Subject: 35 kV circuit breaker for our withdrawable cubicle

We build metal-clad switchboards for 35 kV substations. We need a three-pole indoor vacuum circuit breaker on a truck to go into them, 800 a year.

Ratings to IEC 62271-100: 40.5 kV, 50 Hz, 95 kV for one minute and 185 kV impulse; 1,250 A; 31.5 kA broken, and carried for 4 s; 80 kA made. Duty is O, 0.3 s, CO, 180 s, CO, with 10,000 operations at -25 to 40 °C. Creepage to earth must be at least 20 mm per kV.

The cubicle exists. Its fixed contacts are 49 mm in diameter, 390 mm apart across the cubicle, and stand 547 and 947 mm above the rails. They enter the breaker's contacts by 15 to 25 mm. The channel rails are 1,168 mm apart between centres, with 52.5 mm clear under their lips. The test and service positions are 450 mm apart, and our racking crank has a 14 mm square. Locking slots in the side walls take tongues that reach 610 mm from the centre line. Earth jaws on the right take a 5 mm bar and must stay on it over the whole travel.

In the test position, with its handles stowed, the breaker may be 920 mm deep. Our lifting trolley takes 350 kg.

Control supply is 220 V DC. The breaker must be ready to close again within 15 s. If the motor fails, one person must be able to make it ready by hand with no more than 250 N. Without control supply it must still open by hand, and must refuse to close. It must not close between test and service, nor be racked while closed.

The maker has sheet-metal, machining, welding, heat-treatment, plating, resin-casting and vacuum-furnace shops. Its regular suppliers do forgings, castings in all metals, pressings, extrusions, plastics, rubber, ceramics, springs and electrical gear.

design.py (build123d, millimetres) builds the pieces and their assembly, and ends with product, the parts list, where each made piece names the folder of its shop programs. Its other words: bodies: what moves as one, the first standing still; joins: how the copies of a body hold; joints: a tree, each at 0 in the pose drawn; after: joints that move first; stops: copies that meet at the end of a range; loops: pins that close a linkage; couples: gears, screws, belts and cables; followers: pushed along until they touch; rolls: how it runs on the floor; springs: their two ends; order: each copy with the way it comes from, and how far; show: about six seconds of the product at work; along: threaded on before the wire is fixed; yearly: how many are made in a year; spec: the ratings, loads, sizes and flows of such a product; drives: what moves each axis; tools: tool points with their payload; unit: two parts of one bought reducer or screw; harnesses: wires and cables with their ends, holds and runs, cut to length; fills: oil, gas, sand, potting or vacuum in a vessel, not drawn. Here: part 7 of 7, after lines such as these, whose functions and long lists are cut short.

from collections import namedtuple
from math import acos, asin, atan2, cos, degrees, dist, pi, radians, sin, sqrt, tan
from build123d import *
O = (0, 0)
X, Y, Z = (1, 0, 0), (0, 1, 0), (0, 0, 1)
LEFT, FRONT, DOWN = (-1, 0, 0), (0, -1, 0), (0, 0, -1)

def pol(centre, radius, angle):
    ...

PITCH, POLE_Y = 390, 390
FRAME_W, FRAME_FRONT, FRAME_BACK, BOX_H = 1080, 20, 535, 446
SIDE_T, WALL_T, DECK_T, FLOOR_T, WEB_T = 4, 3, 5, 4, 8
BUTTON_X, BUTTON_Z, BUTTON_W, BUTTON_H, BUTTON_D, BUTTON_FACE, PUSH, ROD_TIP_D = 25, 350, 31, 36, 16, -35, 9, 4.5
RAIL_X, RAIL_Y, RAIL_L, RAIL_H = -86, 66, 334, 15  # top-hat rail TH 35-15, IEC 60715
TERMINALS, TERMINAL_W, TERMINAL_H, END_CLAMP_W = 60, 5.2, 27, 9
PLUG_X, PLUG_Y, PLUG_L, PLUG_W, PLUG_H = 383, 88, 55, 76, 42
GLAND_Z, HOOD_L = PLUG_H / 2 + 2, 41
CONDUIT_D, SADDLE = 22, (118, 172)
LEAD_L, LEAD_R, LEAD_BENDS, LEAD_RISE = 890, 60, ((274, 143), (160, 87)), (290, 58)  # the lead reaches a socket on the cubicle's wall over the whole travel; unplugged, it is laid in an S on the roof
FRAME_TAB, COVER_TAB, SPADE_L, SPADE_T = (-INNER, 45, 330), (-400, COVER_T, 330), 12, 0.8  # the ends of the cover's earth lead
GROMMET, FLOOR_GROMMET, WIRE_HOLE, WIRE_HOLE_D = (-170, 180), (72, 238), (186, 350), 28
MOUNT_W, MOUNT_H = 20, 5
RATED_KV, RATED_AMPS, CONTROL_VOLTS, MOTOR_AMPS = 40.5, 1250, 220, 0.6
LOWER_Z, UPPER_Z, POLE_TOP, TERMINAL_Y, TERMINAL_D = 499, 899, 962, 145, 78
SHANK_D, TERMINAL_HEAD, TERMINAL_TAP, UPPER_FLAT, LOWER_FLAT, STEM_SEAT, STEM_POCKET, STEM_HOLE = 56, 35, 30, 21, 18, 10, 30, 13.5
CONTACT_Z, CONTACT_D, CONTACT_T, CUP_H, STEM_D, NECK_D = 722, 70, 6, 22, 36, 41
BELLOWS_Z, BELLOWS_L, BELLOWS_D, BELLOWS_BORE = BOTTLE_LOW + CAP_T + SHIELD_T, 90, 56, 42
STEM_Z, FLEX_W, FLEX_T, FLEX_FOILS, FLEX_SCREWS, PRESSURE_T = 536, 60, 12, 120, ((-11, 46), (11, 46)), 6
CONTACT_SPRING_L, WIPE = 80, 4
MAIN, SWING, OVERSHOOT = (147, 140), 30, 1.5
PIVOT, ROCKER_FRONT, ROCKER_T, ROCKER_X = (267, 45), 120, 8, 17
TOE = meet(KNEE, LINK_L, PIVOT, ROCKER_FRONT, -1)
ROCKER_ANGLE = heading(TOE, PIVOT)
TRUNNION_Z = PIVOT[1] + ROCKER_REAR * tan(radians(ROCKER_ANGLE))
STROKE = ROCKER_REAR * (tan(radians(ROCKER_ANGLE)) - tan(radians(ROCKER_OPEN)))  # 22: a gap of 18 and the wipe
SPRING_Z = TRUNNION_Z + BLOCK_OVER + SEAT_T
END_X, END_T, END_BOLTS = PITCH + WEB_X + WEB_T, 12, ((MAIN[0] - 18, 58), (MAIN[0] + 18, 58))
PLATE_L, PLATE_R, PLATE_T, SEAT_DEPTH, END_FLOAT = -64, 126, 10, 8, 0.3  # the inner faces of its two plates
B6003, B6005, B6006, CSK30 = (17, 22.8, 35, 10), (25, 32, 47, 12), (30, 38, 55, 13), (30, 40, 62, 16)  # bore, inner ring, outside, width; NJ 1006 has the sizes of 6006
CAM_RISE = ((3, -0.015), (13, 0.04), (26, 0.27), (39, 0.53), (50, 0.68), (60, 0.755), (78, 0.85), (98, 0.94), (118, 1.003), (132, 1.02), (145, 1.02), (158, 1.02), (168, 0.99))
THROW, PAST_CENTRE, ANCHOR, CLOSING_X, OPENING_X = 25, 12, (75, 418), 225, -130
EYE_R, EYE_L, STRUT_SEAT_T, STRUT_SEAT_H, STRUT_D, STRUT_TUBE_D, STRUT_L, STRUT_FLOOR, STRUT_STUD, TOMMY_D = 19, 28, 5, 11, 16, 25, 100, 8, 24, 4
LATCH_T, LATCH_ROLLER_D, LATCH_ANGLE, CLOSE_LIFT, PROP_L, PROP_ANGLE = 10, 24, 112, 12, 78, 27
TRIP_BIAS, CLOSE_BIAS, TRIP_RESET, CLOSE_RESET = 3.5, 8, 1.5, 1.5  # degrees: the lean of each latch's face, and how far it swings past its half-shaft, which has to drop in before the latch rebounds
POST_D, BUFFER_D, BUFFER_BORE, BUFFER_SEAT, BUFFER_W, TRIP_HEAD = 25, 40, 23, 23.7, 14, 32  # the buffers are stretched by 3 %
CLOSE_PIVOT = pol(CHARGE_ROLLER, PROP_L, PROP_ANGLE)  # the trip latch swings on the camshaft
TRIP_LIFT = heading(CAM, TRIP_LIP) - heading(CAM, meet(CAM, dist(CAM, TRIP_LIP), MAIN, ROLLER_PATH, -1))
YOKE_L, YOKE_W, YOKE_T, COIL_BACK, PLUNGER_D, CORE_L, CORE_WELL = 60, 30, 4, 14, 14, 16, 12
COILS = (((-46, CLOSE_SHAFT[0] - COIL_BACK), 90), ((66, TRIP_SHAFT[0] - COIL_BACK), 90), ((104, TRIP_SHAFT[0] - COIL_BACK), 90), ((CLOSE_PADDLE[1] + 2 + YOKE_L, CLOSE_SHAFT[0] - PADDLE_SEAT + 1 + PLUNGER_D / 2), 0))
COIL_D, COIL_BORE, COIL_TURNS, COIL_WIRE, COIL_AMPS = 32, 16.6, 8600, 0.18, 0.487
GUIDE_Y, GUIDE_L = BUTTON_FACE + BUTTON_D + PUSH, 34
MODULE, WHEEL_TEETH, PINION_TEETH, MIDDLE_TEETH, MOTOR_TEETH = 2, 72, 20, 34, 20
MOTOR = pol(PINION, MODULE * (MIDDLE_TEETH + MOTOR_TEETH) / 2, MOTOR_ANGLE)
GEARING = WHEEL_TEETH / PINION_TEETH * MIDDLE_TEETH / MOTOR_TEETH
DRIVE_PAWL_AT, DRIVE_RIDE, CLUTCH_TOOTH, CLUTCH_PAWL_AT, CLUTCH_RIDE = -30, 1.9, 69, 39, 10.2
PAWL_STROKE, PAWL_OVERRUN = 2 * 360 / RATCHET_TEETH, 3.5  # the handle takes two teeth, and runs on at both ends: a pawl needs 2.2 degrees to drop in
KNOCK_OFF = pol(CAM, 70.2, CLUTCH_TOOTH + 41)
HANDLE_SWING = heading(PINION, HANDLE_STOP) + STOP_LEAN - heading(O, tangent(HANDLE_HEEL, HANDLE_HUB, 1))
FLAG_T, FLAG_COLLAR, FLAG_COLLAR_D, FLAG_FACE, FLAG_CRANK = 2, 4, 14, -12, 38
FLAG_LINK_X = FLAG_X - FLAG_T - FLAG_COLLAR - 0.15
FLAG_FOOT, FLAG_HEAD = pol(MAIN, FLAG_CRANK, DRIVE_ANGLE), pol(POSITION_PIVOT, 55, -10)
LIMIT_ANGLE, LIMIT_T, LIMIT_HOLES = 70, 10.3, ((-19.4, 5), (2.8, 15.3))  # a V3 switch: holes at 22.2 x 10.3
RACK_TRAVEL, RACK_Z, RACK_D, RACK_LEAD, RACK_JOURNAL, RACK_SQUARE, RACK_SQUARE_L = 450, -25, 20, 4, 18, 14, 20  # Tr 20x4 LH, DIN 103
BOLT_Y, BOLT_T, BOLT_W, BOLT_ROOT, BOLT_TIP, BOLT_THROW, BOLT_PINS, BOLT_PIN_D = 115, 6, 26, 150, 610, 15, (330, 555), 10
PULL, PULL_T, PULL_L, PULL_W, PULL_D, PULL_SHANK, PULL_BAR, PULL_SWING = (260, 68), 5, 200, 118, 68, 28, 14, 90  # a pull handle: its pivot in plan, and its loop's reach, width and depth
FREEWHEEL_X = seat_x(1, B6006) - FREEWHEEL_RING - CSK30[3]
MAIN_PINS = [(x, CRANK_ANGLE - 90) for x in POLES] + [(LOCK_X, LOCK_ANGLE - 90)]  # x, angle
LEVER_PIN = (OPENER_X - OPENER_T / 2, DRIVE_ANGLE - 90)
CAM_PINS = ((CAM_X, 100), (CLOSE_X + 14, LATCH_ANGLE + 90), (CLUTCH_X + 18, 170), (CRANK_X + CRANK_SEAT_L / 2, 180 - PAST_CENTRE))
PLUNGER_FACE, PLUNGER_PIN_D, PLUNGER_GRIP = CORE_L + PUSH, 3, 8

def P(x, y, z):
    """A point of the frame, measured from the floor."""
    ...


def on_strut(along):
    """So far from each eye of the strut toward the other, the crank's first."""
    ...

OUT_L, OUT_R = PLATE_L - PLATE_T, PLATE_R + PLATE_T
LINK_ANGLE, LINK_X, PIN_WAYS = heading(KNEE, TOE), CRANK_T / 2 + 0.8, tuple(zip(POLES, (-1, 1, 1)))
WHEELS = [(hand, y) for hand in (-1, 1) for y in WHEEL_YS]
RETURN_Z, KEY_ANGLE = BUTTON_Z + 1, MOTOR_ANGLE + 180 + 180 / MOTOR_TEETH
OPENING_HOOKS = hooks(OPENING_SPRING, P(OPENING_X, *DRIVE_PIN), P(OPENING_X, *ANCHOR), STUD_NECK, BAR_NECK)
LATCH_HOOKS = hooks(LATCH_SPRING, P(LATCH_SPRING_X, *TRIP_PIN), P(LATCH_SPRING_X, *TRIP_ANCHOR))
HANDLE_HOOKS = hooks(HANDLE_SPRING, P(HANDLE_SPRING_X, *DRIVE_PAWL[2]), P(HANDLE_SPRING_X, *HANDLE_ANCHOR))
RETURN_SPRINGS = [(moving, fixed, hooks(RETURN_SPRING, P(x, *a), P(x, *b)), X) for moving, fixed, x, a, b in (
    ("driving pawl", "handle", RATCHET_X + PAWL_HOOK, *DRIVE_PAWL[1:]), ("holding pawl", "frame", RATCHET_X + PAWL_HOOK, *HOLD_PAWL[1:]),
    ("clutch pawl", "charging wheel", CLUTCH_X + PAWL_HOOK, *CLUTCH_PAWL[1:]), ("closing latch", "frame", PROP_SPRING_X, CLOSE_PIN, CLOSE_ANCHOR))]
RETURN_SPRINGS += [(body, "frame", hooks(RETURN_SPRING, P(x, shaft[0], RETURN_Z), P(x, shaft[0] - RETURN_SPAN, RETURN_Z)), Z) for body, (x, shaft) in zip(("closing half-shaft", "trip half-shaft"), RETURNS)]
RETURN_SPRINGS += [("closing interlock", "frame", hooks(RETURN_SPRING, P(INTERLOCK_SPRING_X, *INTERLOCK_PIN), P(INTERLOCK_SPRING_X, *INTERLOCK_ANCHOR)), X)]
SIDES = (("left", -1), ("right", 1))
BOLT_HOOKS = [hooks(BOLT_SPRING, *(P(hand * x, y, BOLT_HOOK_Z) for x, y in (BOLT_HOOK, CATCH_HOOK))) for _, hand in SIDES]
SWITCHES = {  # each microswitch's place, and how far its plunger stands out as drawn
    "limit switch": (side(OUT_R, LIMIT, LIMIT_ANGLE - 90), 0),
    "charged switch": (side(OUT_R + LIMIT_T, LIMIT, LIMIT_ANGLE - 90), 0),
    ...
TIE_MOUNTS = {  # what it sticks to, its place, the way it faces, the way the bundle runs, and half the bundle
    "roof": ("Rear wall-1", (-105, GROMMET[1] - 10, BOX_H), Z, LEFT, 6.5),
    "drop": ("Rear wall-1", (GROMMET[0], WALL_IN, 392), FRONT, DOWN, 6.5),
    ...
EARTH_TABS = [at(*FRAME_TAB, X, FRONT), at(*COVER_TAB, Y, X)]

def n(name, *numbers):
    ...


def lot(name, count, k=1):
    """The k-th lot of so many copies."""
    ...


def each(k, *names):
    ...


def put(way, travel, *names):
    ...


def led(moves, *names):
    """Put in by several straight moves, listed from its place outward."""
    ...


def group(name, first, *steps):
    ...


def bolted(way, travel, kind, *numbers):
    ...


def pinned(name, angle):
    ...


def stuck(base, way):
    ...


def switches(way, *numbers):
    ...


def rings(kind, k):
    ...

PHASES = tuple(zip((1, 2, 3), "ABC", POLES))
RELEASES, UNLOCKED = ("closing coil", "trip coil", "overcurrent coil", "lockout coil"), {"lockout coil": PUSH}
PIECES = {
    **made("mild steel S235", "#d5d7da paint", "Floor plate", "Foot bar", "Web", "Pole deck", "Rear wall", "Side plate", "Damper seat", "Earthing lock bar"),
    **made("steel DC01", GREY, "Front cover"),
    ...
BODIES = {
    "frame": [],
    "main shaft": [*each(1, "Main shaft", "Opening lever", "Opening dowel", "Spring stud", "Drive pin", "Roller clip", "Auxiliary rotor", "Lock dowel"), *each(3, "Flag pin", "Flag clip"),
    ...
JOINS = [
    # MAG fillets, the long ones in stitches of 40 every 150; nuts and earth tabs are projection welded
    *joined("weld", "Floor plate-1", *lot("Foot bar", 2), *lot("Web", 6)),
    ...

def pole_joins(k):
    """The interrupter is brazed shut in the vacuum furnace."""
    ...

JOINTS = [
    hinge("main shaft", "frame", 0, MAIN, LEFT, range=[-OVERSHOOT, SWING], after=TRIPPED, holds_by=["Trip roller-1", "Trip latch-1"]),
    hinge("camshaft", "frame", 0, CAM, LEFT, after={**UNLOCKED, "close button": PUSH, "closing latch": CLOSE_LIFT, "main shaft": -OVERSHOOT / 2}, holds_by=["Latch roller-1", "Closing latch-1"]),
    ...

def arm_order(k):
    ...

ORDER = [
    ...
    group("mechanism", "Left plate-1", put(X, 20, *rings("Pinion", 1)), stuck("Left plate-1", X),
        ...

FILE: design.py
          put(X, 30, *lot("Half shaft bush", 2), *lot("Spring rod", 2), *lot("Tie bar", 3)), *bolted(LEFT, 30, "Plate", 1, 2, 3), stuck("Tie bar-2", Z), put(LEFT, 30, *each(1, "Flag pin", "Interlock pin", "Anchor dowel", "Plate grommet")),
          put(X, 30, "@buffer post"), put(X, 30, "@latch post"), put(X, 600, "@shafts"), put(X, 150, "@closing latch"), put(X, 140, "Post sleeve-1"),
          put(X, 150, "@charging wheel"), put(X, 100, "Clutch disc-1"), pinned("Cam dowel-3", CAM_PINS[2][1]), put(X, 70, "@freewheel"), put(X, 50, "Freewheel washer-1"), put(X, 50, *rings("Camshaft", 2)), put(X, 240, "@pinion shaft"),
          put(X, 360, "@lock crank"), pinned("Crank dowel-4", MAIN_PINS[3][1] - 180), put(X, 340, "Blocking bar-1"), *(put(X, 30, washer) for washer in lot("Post washer", 2)), put(X, 340, *rings("Shaft", 2)),
          *(led([(12, 0, 0), (0, 0, 150)], f"@{kind} half-shaft") for kind in ("closing", "trip")), put(Z, 130, "@releases"), put(LEFT, 25, *lot("Shelf screw", 2)), put(Z, 35, *lot("Anchor screw", 2)),
          put(X, 90, "Spring bar-1", "Stop bar-1", "Handle stop-1"), put(X, 360, "@right plate"), *bolted(X, 30, "Plate", 4, 5, 6), put(X, 30, *lot("Shelf screw", 2, 2)), put(LEFT, 110, "Latch stop-1", "Stop dowel-1"),
          led([(-14, 0, 0), (0, 0, 60), (30, 0, 0), (0, -80, 0)], "Pawl-2"), put(FRONT, 14, "Pawl clip-1"), put(FRONT, 80, "Freewheel clip-1"), put(X, 12, "Hook dowel-2"),
          put(X, 12, "Return spring-2"), put(FRONT, 90, "Latch spring-1"), put(LEFT, 12, "Return spring-4", "Handle spring-1"), put(Z, 12, *n("Return spring", 5, 6)),
          led([(0, 0, -8), (12, 0, 0), (0, 150, 0)], "Anchor nut-1"), led([(0, 0, -28), (0, -150, 0)], "Anchor nut-2"),
          put(LEFT, 20, "Signal cam-1"), pinned("Hub dowel-4", 180), put(LEFT, 20, "Charge flag-1", "Position flag-1"), put(FRONT, 15, "Flag clip-1"), put(LEFT, 20, "Flag pin-2"),
          group("closing interlock", "Interlock lever-1", put(LEFT, 15, "Lever dowel-1")),
          put(LEFT, 15, "Interlock washer-1"), put(LEFT, 40, "@closing interlock"), put(FRONT, 15, "Interlock clip-1"), put(LEFT, 12, "Return spring-7"),
          put(LEFT, 20, "Flag link-1"), put(FRONT, 15, "Flag clip-2"),
          group("opening lever", "Opening lever-1", put(LEFT, 25, "Spring stud-1"), put(X, 20, "Flag pin-3")),
          put(LEFT, 370, "@opening lever"), pinned("Opening dowel-1", LEVER_PIN[1]), put(FRONT, 15, "Flag clip-3"), put(LEFT, 60, "Counter-1", "Counter lever-1"), put(LEFT, 20, *lot("Counter screw", 2)),
          put(X, 50, "@spring crank"), put((0, *pol(O, -1, CAM_PINS[3][1])), 100, "Cam dowel-4"), *switches(X, 1, 2), put(X, 30, *lot("Limit screw", 2)),
          {"group": "motor", "steps": [{"put": ["Motor-1", "Motor shaft-1"]}, put(LEFT, 30, "Motor gear-1"), pinned("Gear screw-1", KEY_ANGLE)]}, put(X, 40, "@motor"), put(X, 200, *lot("Motor washer", 3)), put(X, 200, *lot("Motor screw", 3)),
          led([(0, 17, 0), (-62, 0, 0), (0, -80, 0)], "Handle pocket-1"), put(LEFT, 20, *lot("Pocket screw", 2)), put(X, 100, "Gear guard-1"), put(X, 20, *lot("Guard screw", 2)),
          put(X, 60, "@strut"), put(FRONT, 25, *lot("Strut clip", 2)), put(LEFT, 50, "Opening spring-1"),
          put(LEFT, 70, "Outer crank-1"), put(X, 100, "Outer crank-2"), pinned("Crank dowel-1", MAIN_PINS[0][1]), pinned("Crank dowel-3", MAIN_PINS[2][1]),
          put(LEFT, 20, *rings("End", 1)), put(X, 50, *rings("End", 2)), put(LEFT, 20, "Bearing plate-1"), put(X, 50, "Bearing plate-2"),
          put(LEFT, 20, "Auxiliary switch-1", "Auxiliary rotor-1"), put(LEFT, 100, *lot("Auxiliary screw", 2))),
    put(FRONT, 240, "@mechanism"), *bolted(Y, 30, "Mechanism", 1, 2, 3, 4), *bolted(DOWN, 30, "Mechanism", 5, 6), *bolted(LEFT, 25, "Bearing plate", 1, 2), *bolted(X, 25, "Bearing plate", 3, 4),
    put(LEFT, 120, *lot("Bearing plate dowel", 2)), put(X, 120, *lot("Bearing plate dowel", 2, 2)),
    *(put(DOWN, 130, f"@rocker {k}") for k, _, _ in PHASES), *(led([(-90 * way, 0, 0), (0, 0, -80)], f"Rocker pin-{k}") for k, (_, way) in enumerate(PIN_WAYS, 1)), put(DOWN, 60, *lot("Rocker clip", 3)),
    *(led([(-40 * way, 0, 0), (0, -170, -85)], f"Knee pin-{k}") for k, (_, way) in enumerate(PIN_WAYS, 1)), put(FRONT, 25, *lot("Knee clip", 3)),
    put(DOWN, 30, *lot("Rocker cover", 3)), put(DOWN, 20, *lot("Floor screw", 6)), *(put((hand, 0, 0), 20, f"Blind grommet-{k}", *lot("Small blind grommet", 2, k)) for k, (_, hand) in enumerate(SIDES, 1)),
    # the poles go on, and gap and wipe are set
    put(Z, 40, *lot("Spring seat", 3)), put(Z, 40, *lot("Contact spring", 3)), put(Z, 40, *lot("Spring seat", 3, 2)), *(put(Z, 170, f"@pole {k}") for k, _, _ in PHASES),
    *(led([(0, 0, -30), (-15 * way, 0, 0), (0, 0, -80)], *lot(name, 4, k)) for name in ("Pole washer", "Pole bolt") for k, (_, way) in enumerate(PIN_WAYS, 1)),
    put(DOWN, 40, *n("Wipe nut", 1, 3, 5)), put(DOWN, 40, *n("Wipe nut", 2, 4, 6)),
    *(step for k in range(1, 7) for step in (arm_order(k), put(Y, 40, f"@arm {k}"))), put(Y, 300, *lot("Arm washer", 6)), put(Y, 300, *lot("Arm screw", 6)),
    # carriage, roof and front
    *(group(f"{name} bolt", f"Beam bolt-{k}", *(put(Z, 20, copy) for copy in (*each(k, "Pull dowel", "Pull handle", "Friction washer"), f"Beam pin-{k + 6}"))) for k, (name, _) in enumerate(SIDES, 1)),
    group("beam", "Screw housing-1", put(LEFT, 20, "Beam arm-1"), put(X, 20, "Beam arm-2"), put(Y, 30, "Position rod-1"),
          put(LEFT, 20, "@left bolt"), put(X, 20, "@right bolt"), put(Z, 20, *lot("Bolt catch", 2)), put(Z, 30, *lot("Beam pin", 6)), put(Z, 20, *lot("Bolt dowel", 4)), put(Z, 12, *lot("Bolt spring", 2))),
    {"group": "racking gear", "steps": [{"put": each(1, "Racking screw", "Racking nut")}, put(FRONT, 140, "Thrust collar-2"), put(Z, 40, "Collar dowel-2"), put(FRONT, 140, "@beam"), put(FRONT, 40, "Thrust collar-1"), put(Z, 40, "Collar dowel-1")]},
    group("carriage", "Carriage-1", put(DOWN, 40, "Carriage sill-1", "Nut bridge-1", *lot("Axle gusset", 8)), put(Y, 30, *lot("Sill lug", 2)), put(Z, 50, "Feeler block-1"),
          put(Y, 25, "Tray bolt-1"), put(FRONT, 20, "Tray nut-1"), put(DOWN, 20, *lot("Striker dowel", 2)), put(Y, 60, "Screw steady-1"), *bolted(FRONT, 25, "Steady", 1, 2),
          put(FRONT, 620, "@racking gear"), put(Z, 30, *lot("Bridge screw", 2)), put(Z, 60, "Position feeler-1"), put(DOWN, 40, "Travel dowel-1"), put(DOWN, 20, *lot("Switch spacer", 4)), *switches(DOWN, 5, 6), put(DOWN, 30, *n("Limit screw", 3, 4, 5, 6)),
          *(step for k, out, back in ((1, LEFT, X), (2, X, LEFT)) for step in (put(out, 30, *lot("Axle", 2, k)), put(back, 25, *lot("Axle nut", 2, k)))),
          *(step for k, (hand, _) in enumerate(WHEELS, 1) for step in (group(f"wheel {k}", f"Wheel-{k}", put(X, 30, f"Axle bush-{k}")), put((hand, 0, 0), 35, f"@wheel {k}"))),
          put(Z, 30, *lot("Wheel clip", 4))),
    put(DOWN, 30, "@carriage"), *bolted(DOWN, 30, "Mounting", 1, 2, 3, 4, 5, 6), put(X, 60, "Earth bar-1"), *bolted(X, 40, "Earth", 2, 3),
    put(Z, 20, "Rail-1"), put(Z, 30, *lot("Rail screw", 2)), put(LEFT, 340, "Terminal strip-1"), put(LEFT, 20, "Red end clamp-1"), put(X, 20, "Grey end clamp-1"),
    put(Z, 20, "Control plug-1"), put(LEFT, 20, "Plug gland-1"), put(Z, 30, "Conduit saddle-1"), put(Z, 20, *lot("Saddle screw", 2)),
    group("cover", "Front cover-1", put(Y, 20, "Earth tab-2")),
    group("front", "Fascia-1", put(Y, 40, "Window pane-1"), put(Y, 20, "@cover"), put(Y, 20, *lot("Fascia screw", 6))),
    put(FRONT, 80, "@front"), put(Z, 20, *lot("Cover washer", 2)), put(FRONT, 20, *lot("Cover screw", 2)), put(Z, 20, *lot("Cover screw", 2, 2)),
]


def colour(net):
    return {"+": "red", "-": "blue"}.get(net[-1], "green-yellow" if net == "PE" else "black")


# The supply's plus loops out again to the cubicle's switches for closing, tripping and the motor. It holds the lockout coil in by way of either position switch.
POSITIONS, PASSED = ("SERVICE", "TEST"), ("OC1", "OC2", "AUX", "AUX_NO", "AUX_NC", "CHARGED")
CONTROL_WIRES = (*POSITIONS, "SUPPLY+", "SUPPLY+", "SUPPLY-", "CLOSE+", "CLOSE-", "TRIP+", "TRIP-", "MOTOR+", "MOTOR-", *PASSED, "PE")
STRIP_WIRES = [(net, f"strip.{k}") for k, net in enumerate(CONTROL_WIRES[:-1], 1)]
BOARD_IN = STRIP_WIRES[2:]
# A microswitch joins its tag 1 to tag 2 while it is let go (limit, service), and to tag 3 while it is pressed (charged, lockout, latch, test, and the limit switch's signal).
BOARD_TRUCK = (("SERVICE", "service.2"), STRIP_WIRES[0], ("TEST", "test.3"), STRIP_WIRES[1], ("POSITION", "service.1"), ("POSITION", "test.1"))
# The auxiliary switch: 1 to 3 change over for the control room; 4-5 is shut while the breaker is open, 6-7 and 8-9 while it is closed.
# Each plus goes out to its contacts and comes back to the board, so that the suppressor lies across the load itself.
BOARD_OUT = (("LC+", "lock.1"), ("SUPPLY-", "lock.2"),
             ("CLOSE+", "aux.8"), ("ANTI_PUMP", "aux.9"), ("READY", "aux.4"), ("CC+", "lockout.3"), ("CC+", "close.1"), ("CLOSE-", "close.2"),
             ("TRIP+", "aux.6"), ("TC+", "aux.7"), ("TC+", "trip.1"), ("TRIP-", "trip.2"),
             ("CHARGE", "limit.1"), ("M+", "latch.3"), ("M+", "motor.1"), ("MOTOR-", "motor.2"))
BOARD_SIGNALS = tuple(zip(PASSED, ("over.1", "over.2", "aux.1", "aux.2", "aux.3", "limit.3")))
# The closing coil is fed only while the breaker is open, the spring charged and the lockout drawn; the motor only while the closing half-shaft is home, so that a held button can't pump.
LEAD_LOOP = [P(*pol(bend, LEAD_R, turn), BOX_H + CONDUIT_D / 2 + 2) for bend, turns in zip(LEAD_BENDS, (range(90, -150, -30), range(60, 300, 30))) for turn in turns]
LINK_WIRES = (("OPEN", "aux.5", "charged.1"), ("ARMED", "charged.3", "lockout.1"), ("SPENT", "limit.2", "latch.1"))


def loom_wires(header, ways, *links):
    return [[net, a, b, f"1 mm2 {colour(net)}", MOTOR_AMPS] for net, a, b in (*((net, f"{header}.{k}", end) for k, (net, end) in enumerate(ways, 1)), *links)]


def board_end(header, **more):
    return {"board": "Control board-1", "ref": header, "fitted_in_place": True, **more}


def switch_end(name, by="solder", tags="end", **more):
    """A microswitch's tags."""
    k = list(SWITCHES).index(f"{name} switch") + 1
    u, v, angle, pitch = {"end": (5.6, 10, 0, 5), "back": (-8, 18.1, 90, 8), "far end": (-22.2, 8, 180, 5)}[tags]
    face = SWITCHES[f"{name} switch"][0] * Pos(u, v, LIMIT_T / 2) * Rot(Z=angle)
    return {name: {"on": f"Limit switch-{k}", "by": by, "at": face.position, "out": face.x_axis.direction, "row": face.y_axis.direction,
                   "pins": {str(tag): (face * Pos(Y=(tag - 2) * pitch)).position for tag in (1, 2, 3)}, **more}}


def ties(*names, **more):
    return {name: {"tie": f"Tie mount-{k}", "at": P(*place) + Vector(up) * (MOUNT_H + half), "along": along, **more}
            for k, (name, (_, place, up, along, half)) in enumerate(TIE_MOUNTS.items(), 1) if name in names}


def strip_end(height):
    """The wired ways of the terminal strip, from behind; the last is an earth terminal, bonded through the rail."""
    ways = [P(RAIL_X + (7.5 + k) * TERMINAL_W, RAIL_Y + 21, BOX_H + RAIL_H + height) for k in range(len(CONTROL_WIRES))]
    return {"on": "Terminal strip-1", "by": "ferrule", "at": (ways[0] + ways[-1]) / 2, "out": Y, "pins": {str(k): way for k, way in enumerate(ways, 1)}}


RELEASED, KNOCKED_OFF = 255, 351  # the camshaft's turn from its latch to where the freewheel holds it, and to where the clutch pawl begins to lift
PICK_UP = RELEASED - CLUTCH_TOOTH + CLUTCH_PAWL_AT  # the charging wheel's idle turn until its pawl meets the tooth
ON_TAIL = {"trip half-shaft": 12}  # while the breaker is open, it lies on the trip latch's tail
PUMPED = PAWL_STROKE * MIDDLE_TEETH / MOTOR_TEETH  # one stroke of the handle, at the motor's freewheel

product = {
    "name": "40.5 kV indoor vacuum circuit breaker",
    "yearly": 800,
    "pieces": PIECES,
    "bodies": BODIES,
    "joins": [*JOINS, *(join for k, _, _ in PHASES for join in pole_joins(k))],
    "joints": JOINTS,
    "loops": [
        {"between": ["strut tube", "frame"], "at": P(CLOSING_X, *ANCHOR), "axis": X},
        {"between": ["freewheel arm", "frame"], "at": P(FREEWHEEL_X + CSK30[3] / 2, *KNOCK_OFF), "axis": X},
        {"between": ["flag link", "position flag"], "at": P(FLAG_LINK_X - FLAG_T / 2, *FLAG_HEAD), "axis": X},
        *({"between": [f"link {phase}", f"rocker {phase}"], "at": P(x, *TOE), "axis": X} for _, phase, x in PHASES),
        *({"between": [f"rocker {phase}", f"trunnion {phase}"], "type": "slot", "at": P(x + ROCKER_X + ROCKER_T / 2, POLE_Y, TRUNNION_Z), "axis": X, "along": (0, *pol(O, 1, ROCKER_ANGLE))} for _, phase, x in PHASES),
    ],
    "couples": [
        {"follows": "pinion shaft", "drive": "motor", "ratio": MOTOR_TEETH / MIDDLE_TEETH, "between": ["Intermediate gear-1", "Motor gear-1"]},
        {"follows": "charging wheel", "drive": "pinion shaft", "ratio": PINION_TEETH / WHEEL_TEETH, "between": ["Charging wheel-1", "Pinion-1"]},
        {"follows": "racking screw", "drive": "beam", "ratio": 360 / RACK_LEAD, "between": ["Racking screw-1", "Racking nut-1"], "unit": True, "left": True},
    ],

    "followers": [
        {"joint": "closing half-shaft", "between": ["Closing paddle-1", "Closing rod-1", "Plunger pin-1", "Closing latch-1"], "toward": -1},
        {"joint": "trip half-shaft", "between": ["Trip paddle-1", "Trip rod-1", "Plunger pin-2", "Plunger pin-3", "Trip latch-1"], "toward": -1},
        {"joint": "closing interlock", "between": ["Interlock lever-1", "Flag pin-2", "Closing paddle-1"], "toward": -1},
        *({"joint": f"contact {phase}", "between": lot("Contact", 2, k), "toward": 1} for k, phase, _ in PHASES),
        {"joint": "driving pawl", "between": ["Pawl-1", "Ratchet-1"], "toward": -1},
        {"joint": "holding pawl", "between": ["Pawl-2", "Ratchet-1"], "toward": -1},
        {"joint": "clutch pawl", "between": ["Pawl-3", "Clutch disc-1", "Stop pin-1"], "toward": -1},
        {"joint": "charge flag", "between": ["Charge flag-1", "Signal cam-1"], "toward": 1},
        *({"joint": name, "between": [f"Limit plunger-{k}", cam], "toward": 1}
          for k, (name, cam) in enumerate(zip(SWITCHES, ("Flywheel-1", "Flywheel-1", "Plunger pin-4", "Finger dowel-1", "Beam arm-2", "Position rod-1")), 1)),
        {"joint": "feeler", "between": ["Position feeler-1", "Position rod-1"], "toward": -1},
        {"joint": "blocking bar", "between": ["Blocking bar-1", "Position feeler-1"], "toward": -1},
        *({"joint": f"{name} catch", "between": each(k, "Bolt catch", "Striker dowel", "Beam bolt"), "toward": 1} for k, (name, _) in enumerate(SIDES, 1)),
        {"joint": "counter", "between": ["Counter lever-1", "Opening lever-1"], "toward": -1},
        {"joint": "damper", "between": ["Damper piston-1", "Opening lever-1"], "toward": -1},
    ],
    "stops": [
        *({"joint": "handle", "at": end, "between": ["Handle hub-1", "Handle stop-1"]} for end in (0, HANDLE_SWING)),
        {"joint": "closing interlock", "at": 0, "between": ["Interlock lever-1", "Left plate-1"]},
        {"joint": "beam", "at": 0, "between": ["Beam arm-2", "Feeler block-1"]},
        {"joint": "beam", "at": RACK_TRAVEL, "between": ["Travel dowel-1", "Feeler block-1"]},
        *({"joint": f"{name} bolt", "at": end, "between": [f"Beam bolt-{k}", f"Beam pin-{3 * k}"]} for k, (name, _) in enumerate(SIDES, 1) for end in (0, BOLT_THROW)),
        *({"joint": f"{name} pull handle", "at": end, "between": each(k, "Pull handle", "Pull dowel")} for k, (name, _) in enumerate(SIDES, 1) for end in (0, PULL_SWING)),
        {"joint": "main shaft", "at": -OVERSHOOT, "between": ["Drive lever-1", "Stop dowel-1"]},
        {"joint": "main shaft", "at": SWING, "between": ["Drive lever-1", "Stop bar-1"]},
        *({"joint": "trip latch", "at": end, "between": ["Trip latch-1", f"Latch buffer-{k}"]} for k, end in enumerate((-TRIP_RESET, TRIP_LIFT), 1)),
        *({"joint": "closing latch", "at": end, "between": ["Closing latch-1", "Latch stop-1"]} for end in (-CLOSE_RESET, CLOSE_LIFT)),
        *(stop for k, name in enumerate(("Close button", "Open button"), 1) for stop in (
            {"joint": name.lower(), "at": 0, "between": [f"Rod clip-{k}", "Button guide-1"]}, {"joint": name.lower(), "at": PUSH, "between": [f"{name}-1", "Button guide-1"]})),
        *(stop for k, name in enumerate(RELEASES, 1) for stop in (
            {"joint": name, "at": 0, "between": each(k, "Plunger clip", "Coil core")}, {"joint": name, "at": PUSH, "between": each(k, "Coil plunger", "Coil core")})),
    ],
    "springs": [
        {"copy": "Closing spring-1", "from": ["strut rod", on_strut(EYE_L + STRUT_SEAT_T)[0].position], "to": ["strut tube", on_strut(EYE_L + STRUT_SEAT_T)[1].position]},
        {"copy": "Opening spring-1", "from": ["main shaft", OPENING_HOOKS[0]], "to": ["frame", OPENING_HOOKS[1]]},
        {"copy": "Latch spring-1", "from": ["trip latch", LATCH_HOOKS[0]], "to": ["frame", LATCH_HOOKS[1]]},
        {"copy": "Handle spring-1", "from": ["handle", HANDLE_HOOKS[0]], "to": ["frame", HANDLE_HOOKS[1]]},
        *({"copy": f"Bolt spring-{k}", "from": [f"{name} bolt", ends[0]], "to": [f"{name} catch", ends[1]]} for k, ((name, _), ends) in enumerate(zip(SIDES, BOLT_HOOKS), 1)),
        *({"copy": f"Return spring-{k}", "from": [moving, ends[0]], "to": [fixed, ends[1]]} for k, (moving, fixed, ends, _) in enumerate(RETURN_SPRINGS, 1)),
        *({"copy": f"Button spring-{k}", "from": [body, P(x, BUTTON_FACE + BUTTON_D - 2, BUTTON_Z)], "to": ["frame", P(x, GUIDE_Y + 12, BUTTON_Z)]} for k, body, x in ((1, "close button", -BUTTON_X), (2, "open button", BUTTON_X))),
        *({"copy": f"Plunger spring-{k}", "from": [name, P(*pol(place, -PLUNGER_FACE, angle), BUTTON_Z)], "to": ["frame", P(*pol(place, CORE_WELL - CORE_L, angle), BUTTON_Z)]}
          for k, (name, (place, angle)) in enumerate(zip(RELEASES, COILS), 1)),
        *({"copy": f"Contact spring-{k}", "from": [f"trunnion {phase}", P(x, POLE_Y, SPRING_Z)], "to": [f"contact {phase}", P(x, POLE_Y, SPRING_Z + CONTACT_SPRING_L)]} for k, phase, x in PHASES),
        *({"copy": f"Bellows-{k}", "from": ["frame", P(x, POLE_Y, BELLOWS_Z)], "to": [f"contact {phase}", P(x, POLE_Y, BELLOWS_Z + BELLOWS_L)]} for k, phase, x in PHASES),
        *({"copy": f"Flexible link-{k}", "from": ["frame", P(x, POLE_Y + FLEX_SCREWS[0][1], LOWER_Z - LOWER_FLAT)], "to": [f"contact {phase}", P(x, POLE_Y + 12, STEM_Z)]} for k, phase, x in PHASES),
    ],
    "drives": [
        {"joint": "motor", "by": ["Motor-1", "Motor shaft-1"], "rated": 20, "peak": 40, "speed": 180, "brake": False},
        *({"joint": name, "by": each(k, "Coil winding", "Coil plunger"), "rated": 40, "peak": 55, "speed": 600, "brake": False} for k, name in enumerate(RELEASES, 1)),
    ],
    "tools": [{"on": f"Contact-{2 * k - 1}", "at": P(x, POLE_Y, CONTACT_Z), "payload_kg": 0} for k, _, x in PHASES],
    "rolls": {"along": Y, "wheels": [[f"wheel {k}", f"Wheel-{k}"] for k in (1, 2, 3, 4)]},
    "fills": [{"in": f"Ceramic-{2 * k - 1}", "of": "vacuum", "litres": 2} for k, _, _ in PHASES],
    # Supplies: the main circuit, 40.5 kV and 1250 A, through the tulips; control, 220 V DC from the station battery, through plug, conduit and terminal strip.
    # Motor 0.6 A by way of its fuse, the limit switch and the latch switch; closing coil 0.5 A by way of the anti-pump relay, an auxiliary NC contact, the charged switch and the lockout switch;
    # trip coil 0.5 A by way of an auxiliary NO contact; lockout coil 18 mA by way of its fuse, the test or the service switch and the economiser; overcurrent release from the protection relay's own store.
    "harnesses": [{
        "name": "Control lead", "after": "Plug gland-1",
        "ends": {"strip": strip_end(14),
                 "plug": {"on": "Control plug-1", "by": "solder", "at": P(PLUG_X + HOOD_L, PLUG_Y, BOX_H + GLAND_Z), "out": LEFT, "amps": 10, "fitted_in_place": True,
                          "pins": {str(k + 1): P(PLUG_X + HOOD_L, PLUG_Y + 4 * (k % 5 - 2), BOX_H + GLAND_Z + 4 * (k // 5 - 1.5)) for k in range(len(CONTROL_WIRES))}}},
        "holds": {"mouth": {"at": P(SADDLE[0] - 60, SADDLE[1] - 4, BOX_H + 24), "along": X},
                  "saddle": {"by": "Conduit saddle-1", "at": P(*SADDLE, BOX_H + CONDUIT_D / 2), "along": X, "after": "Conduit saddle-1"},
                  "gland": {"by": "Plug gland-1", "at": P(PLUG_X - 10, PLUG_Y, BOX_H + GLAND_Z), "along": X}},
        "runs": [["strip", 125, "mouth"], {"via": ["mouth", 62, "saddle"], "cover": "conduit 17"},
                 {"via": ["saddle", LEAD_L, *LEAD_LOOP, P(*LEAD_RISE, BOX_H + GLAND_Z), "gland"], "cover": "conduit 17", "dressed": True}, ["gland", 52, "plug"]],
        "wires": [[net, f"strip.{k}", f"plug.{k}", f"1.5 mm2 {colour(net)}", MOTOR_AMPS] for k, net in enumerate(CONTROL_WIRES, 1)],
    }, {
        "name": "Frame loom", "after": "Grommet-1",  # laid in the empty box
        "ends": {"strip": {**strip_end(4), "after": "Grey end clamp-1"}, "in": board_end("J1"), "truck": board_end("J3", keyed="coding key in way 1"),
                 **switch_end("test", "spade 2.8", "back", after="Mounting bolt-1"), **switch_end("service", "spade 2.8", "back", after="Mounting bolt-1")},
        "holds": {**ties("roof", "drop", "knee", "slope", "apron", "behind damper", "over rocker"),
                  "grommet": {"by": "Grommet-1", "at": P(*GROMMET, BOX_H + 1), "along": DOWN}, "fork": {"at": P(GROMMET[0], 185, 345), "along": DOWN},
                  "floor grommet": {"by": "Floor grommet-1", "at": P(*FLOOR_GROMMET, FLOOR_T + 1), "along": DOWN}},
        "runs": [*({"via": run, "cover": "sleeve"} for run in (
            ["strip", 150, P(-25, 140, BOX_H + 12), "roof", 88, P(GROMMET[0] + 18, GROMMET[1], BOX_H + 22), "grommet", 60, "drop", 51, "fork"],
            ["fork", 135, P(-200, 130, 335), "in"], ["fork", 150, P(-195, 130, 385), "truck"],
            ["fork", 100, "knee", 95, "slope", 110, "apron", 92, "behind damper", 82, "over rocker", 125, P(66, 240, 70), "floor grommet"])),
            ["floor grommet", 75, P(62, 222, -24), "test"], ["floor grommet", 70, P(50, 222, -20), "service"]],
        "wires": loom_wires("in", BOARD_IN) + loom_wires("truck", BOARD_TRUCK),
    }, {
        "name": "Mechanism loom", "after": "Auxiliary screw-2",  # laid on the bench; its two tails are tied to the wall from the open bays
        "ends": {"out": board_end("J2", after="Mechanism bolt-6"), "signals": board_end("J4", after="Mechanism bolt-6", keyed="coding key in way 6"),
                 "aux": {"on": "Auxiliary switch-1", "by": "ferrule", "at": P(-END_X - END_T - 44, MAIN[0], MAIN[1] + 31), "out": Z, "row": X, "pitch": 7.5},
                 **switch_end("limit"), **switch_end("charged"), **switch_end("lockout"), **switch_end("latch", tags="far end"),
                 "motor": {"on": "Motor-1", "by": "ferrule", "at": P(OUT_R + 182, *MOTOR), "out": X, "row": Y, "pitch": 7},
                 **{name: {"on": f"Coil winding-{k}", "by": "spade 2.8", "at": P(x, y - YOKE_L / 4, BUTTON_Z - COIL_D / 2), "out": DOWN, "row": Y, "pitch": 7}
                    for k, (name, ((x, y), _)) in enumerate(zip(("close", "trip", "over"), COILS), 1)},
                 "lock": {"on": "Coil winding-4", "by": "spade 2.8", "at": P(*COILS[3][0], BUTTON_Z) + (-YOKE_L / 2, COIL_D / 2), "out": Y, "row": X, "pitch": 7}},
        "holds": {**ties("behind latches", "behind gears", "limit lead", "closing lead"),
                  **ties("under board", "under plug", "over switch", "beside plate", "behind spring", "wall", "floor", after="Mechanism bolt-6"),
                  "post": {"tie": "Post sleeve-1", "at": P(90, CLOSE_PIVOT[0], CLOSE_PIVOT[1] + POST_D / 2 + 3.5), "along": LEFT},
                  "tee": {"at": P(-370, 160, 262), "along": (0, 0.8, -0.6)}, "trip coils": {"at": P(78, 90, 294), "along": FRONT}},
        "runs": [{"via": run, "cover": "sleeve"} for run in (
            ["tee", 170, P(-385, 115, 320), "out"], ["tee", 95, P(-368, 130, 285), "signals"], ["tee", 70, "over switch", 150, P(-478, 160, 235), "aux"],
            ["tee", 70, "under plug", 88, "under board", 130, "beside plate", 125, P(PLATE_L - 5, *WIRE_HOLE), "behind latches", 72, "behind gears", 122, P(PLATE_R + 5, *WIRE_HOLE), "behind spring", 150, "wall",
             300, P(300, 225, 70), "floor", 150, P(350, 95, 50), "motor"],
            ["behind spring", 125, P(185, 188, 322), "limit lead", 56, "limit"], ["limit lead", 52, "charged"],
            ["behind latches", 100, P(-52, 170, 325), "closing lead", 50, "close"], ["behind latches", 60, "lock"],
            ["behind gears", 70, "lockout"], ["behind gears", 105, P(68, 160, 362), P(70, 132, 368), "latch"],
            ["behind gears", 123, P(78, 180, 343), P(95, 160, 318), P(101, 140, 292), "post", 50, "trip coils"], ["trip coils", 75, P(70, 50, 298), "trip"], ["trip coils", 80, P(102, 50, 298), "over"])],
        "wires": loom_wires("out", BOARD_OUT, *LINK_WIRES) + loom_wires("signals", BOARD_SIGNALS),
    }, {
        "name": "Cover earth", "after": "Conduit saddle-1",
        "ends": {name: {"on": f"Earth tab-{k}", "by": "spade 6.3", "at": (tab * Pos(0, *pol((0, SPADE_T / 2), SPADE_L, 45))).position, "out": (tab * Pos(0, 1, 1)).position - tab.position}
                 for k, (name, tab) in enumerate(zip(("frame", "cover"), EARTH_TABS), 1)},
        "runs": [["frame", 220, P(-460, 45, 240), "cover"]],
        "wires": [["PE", "frame.1", "cover.1", "2.5 mm2 green-yellow"]],
    }],
    "order": ORDER,
    "show": [
        {"move": {"open button": PUSH}, "seconds": 0.3},
        {"move": {"trip latch": TRIP_LIFT}, "seconds": 0.2},
        {"move": {"main shaft": SWING}, "seconds": 0.4},
        {"move": {"open button": 0, **ON_TAIL}, "seconds": 0.3},
        {"move": {"beam": RACK_TRAVEL, "roll": RACK_TRAVEL, **ON_TAIL}, "seconds": 1.5},
        {"move": {**ON_TAIL, **UNLOCKED}, "seconds": 0.2},
        {"move": {"close button": PUSH, **ON_TAIL}, "seconds": 0.5},
        {"move": {"closing latch": CLOSE_LIFT, **ON_TAIL}, "seconds": 0.2},
        *({"move": {"camshaft": turn, "main shaft": SWING * (1 - share) - OVERSHOOT / 2, **ON_TAIL}, "seconds": 0.1, "steady": True} for turn, share in CAM_RISE),
        {"move": {"trip latch": 0, "closing latch": 0, **ON_TAIL}, "seconds": 0.2},
        {"move": {"camshaft": RELEASED, "trip half-shaft": 0}, "seconds": 0.2},
        {"move": {"main shaft": 0, "close button": 0}, "seconds": 0.2},
        {"move": {"handle": PAWL_STROKE + PAWL_OVERRUN, "motor": PUMPED}, "seconds": 0.7},
        {"move": {"handle": 0}, "seconds": 0.5},
        {"move": {"motor": PICK_UP * GEARING}, "seconds": 0.8, "steady": True},
        {"move": {"motor": (PICK_UP + KNOCKED_OFF - RELEASED) * GEARING, "camshaft": KNOCKED_OFF}, "seconds": 1.2, "steady": True},
        {"move": {"camshaft": 360}, "seconds": 0.1},
        {"move": {"motor": 360 * GEARING, "lockout coil": 0}, "seconds": 0.3},
    ],
    "spec": {"volts": 1000 * RATED_KV, "amps": RATED_AMPS, "hz": 50, "ka": 31.5, "bil_kv": 185, "watts_lost": 210, "cooling": "AN", "grams": 280000,
             "mates": [["Tulip finger-1", "tulip 49"], ["Rail-1", "DIN rail"]],
             "swap": {"pull": FRONT, "grip": "Pull handle-1", "release": "racking screw, beam bolts and control plug", "live": False, "tools": True},
             "work": [{"drive": "main shaft", "by": "spring", "out": "trunnion B", "travel": STROKE}],
             "loads": [{"joint": "handle", "newtons": 250}]},
}
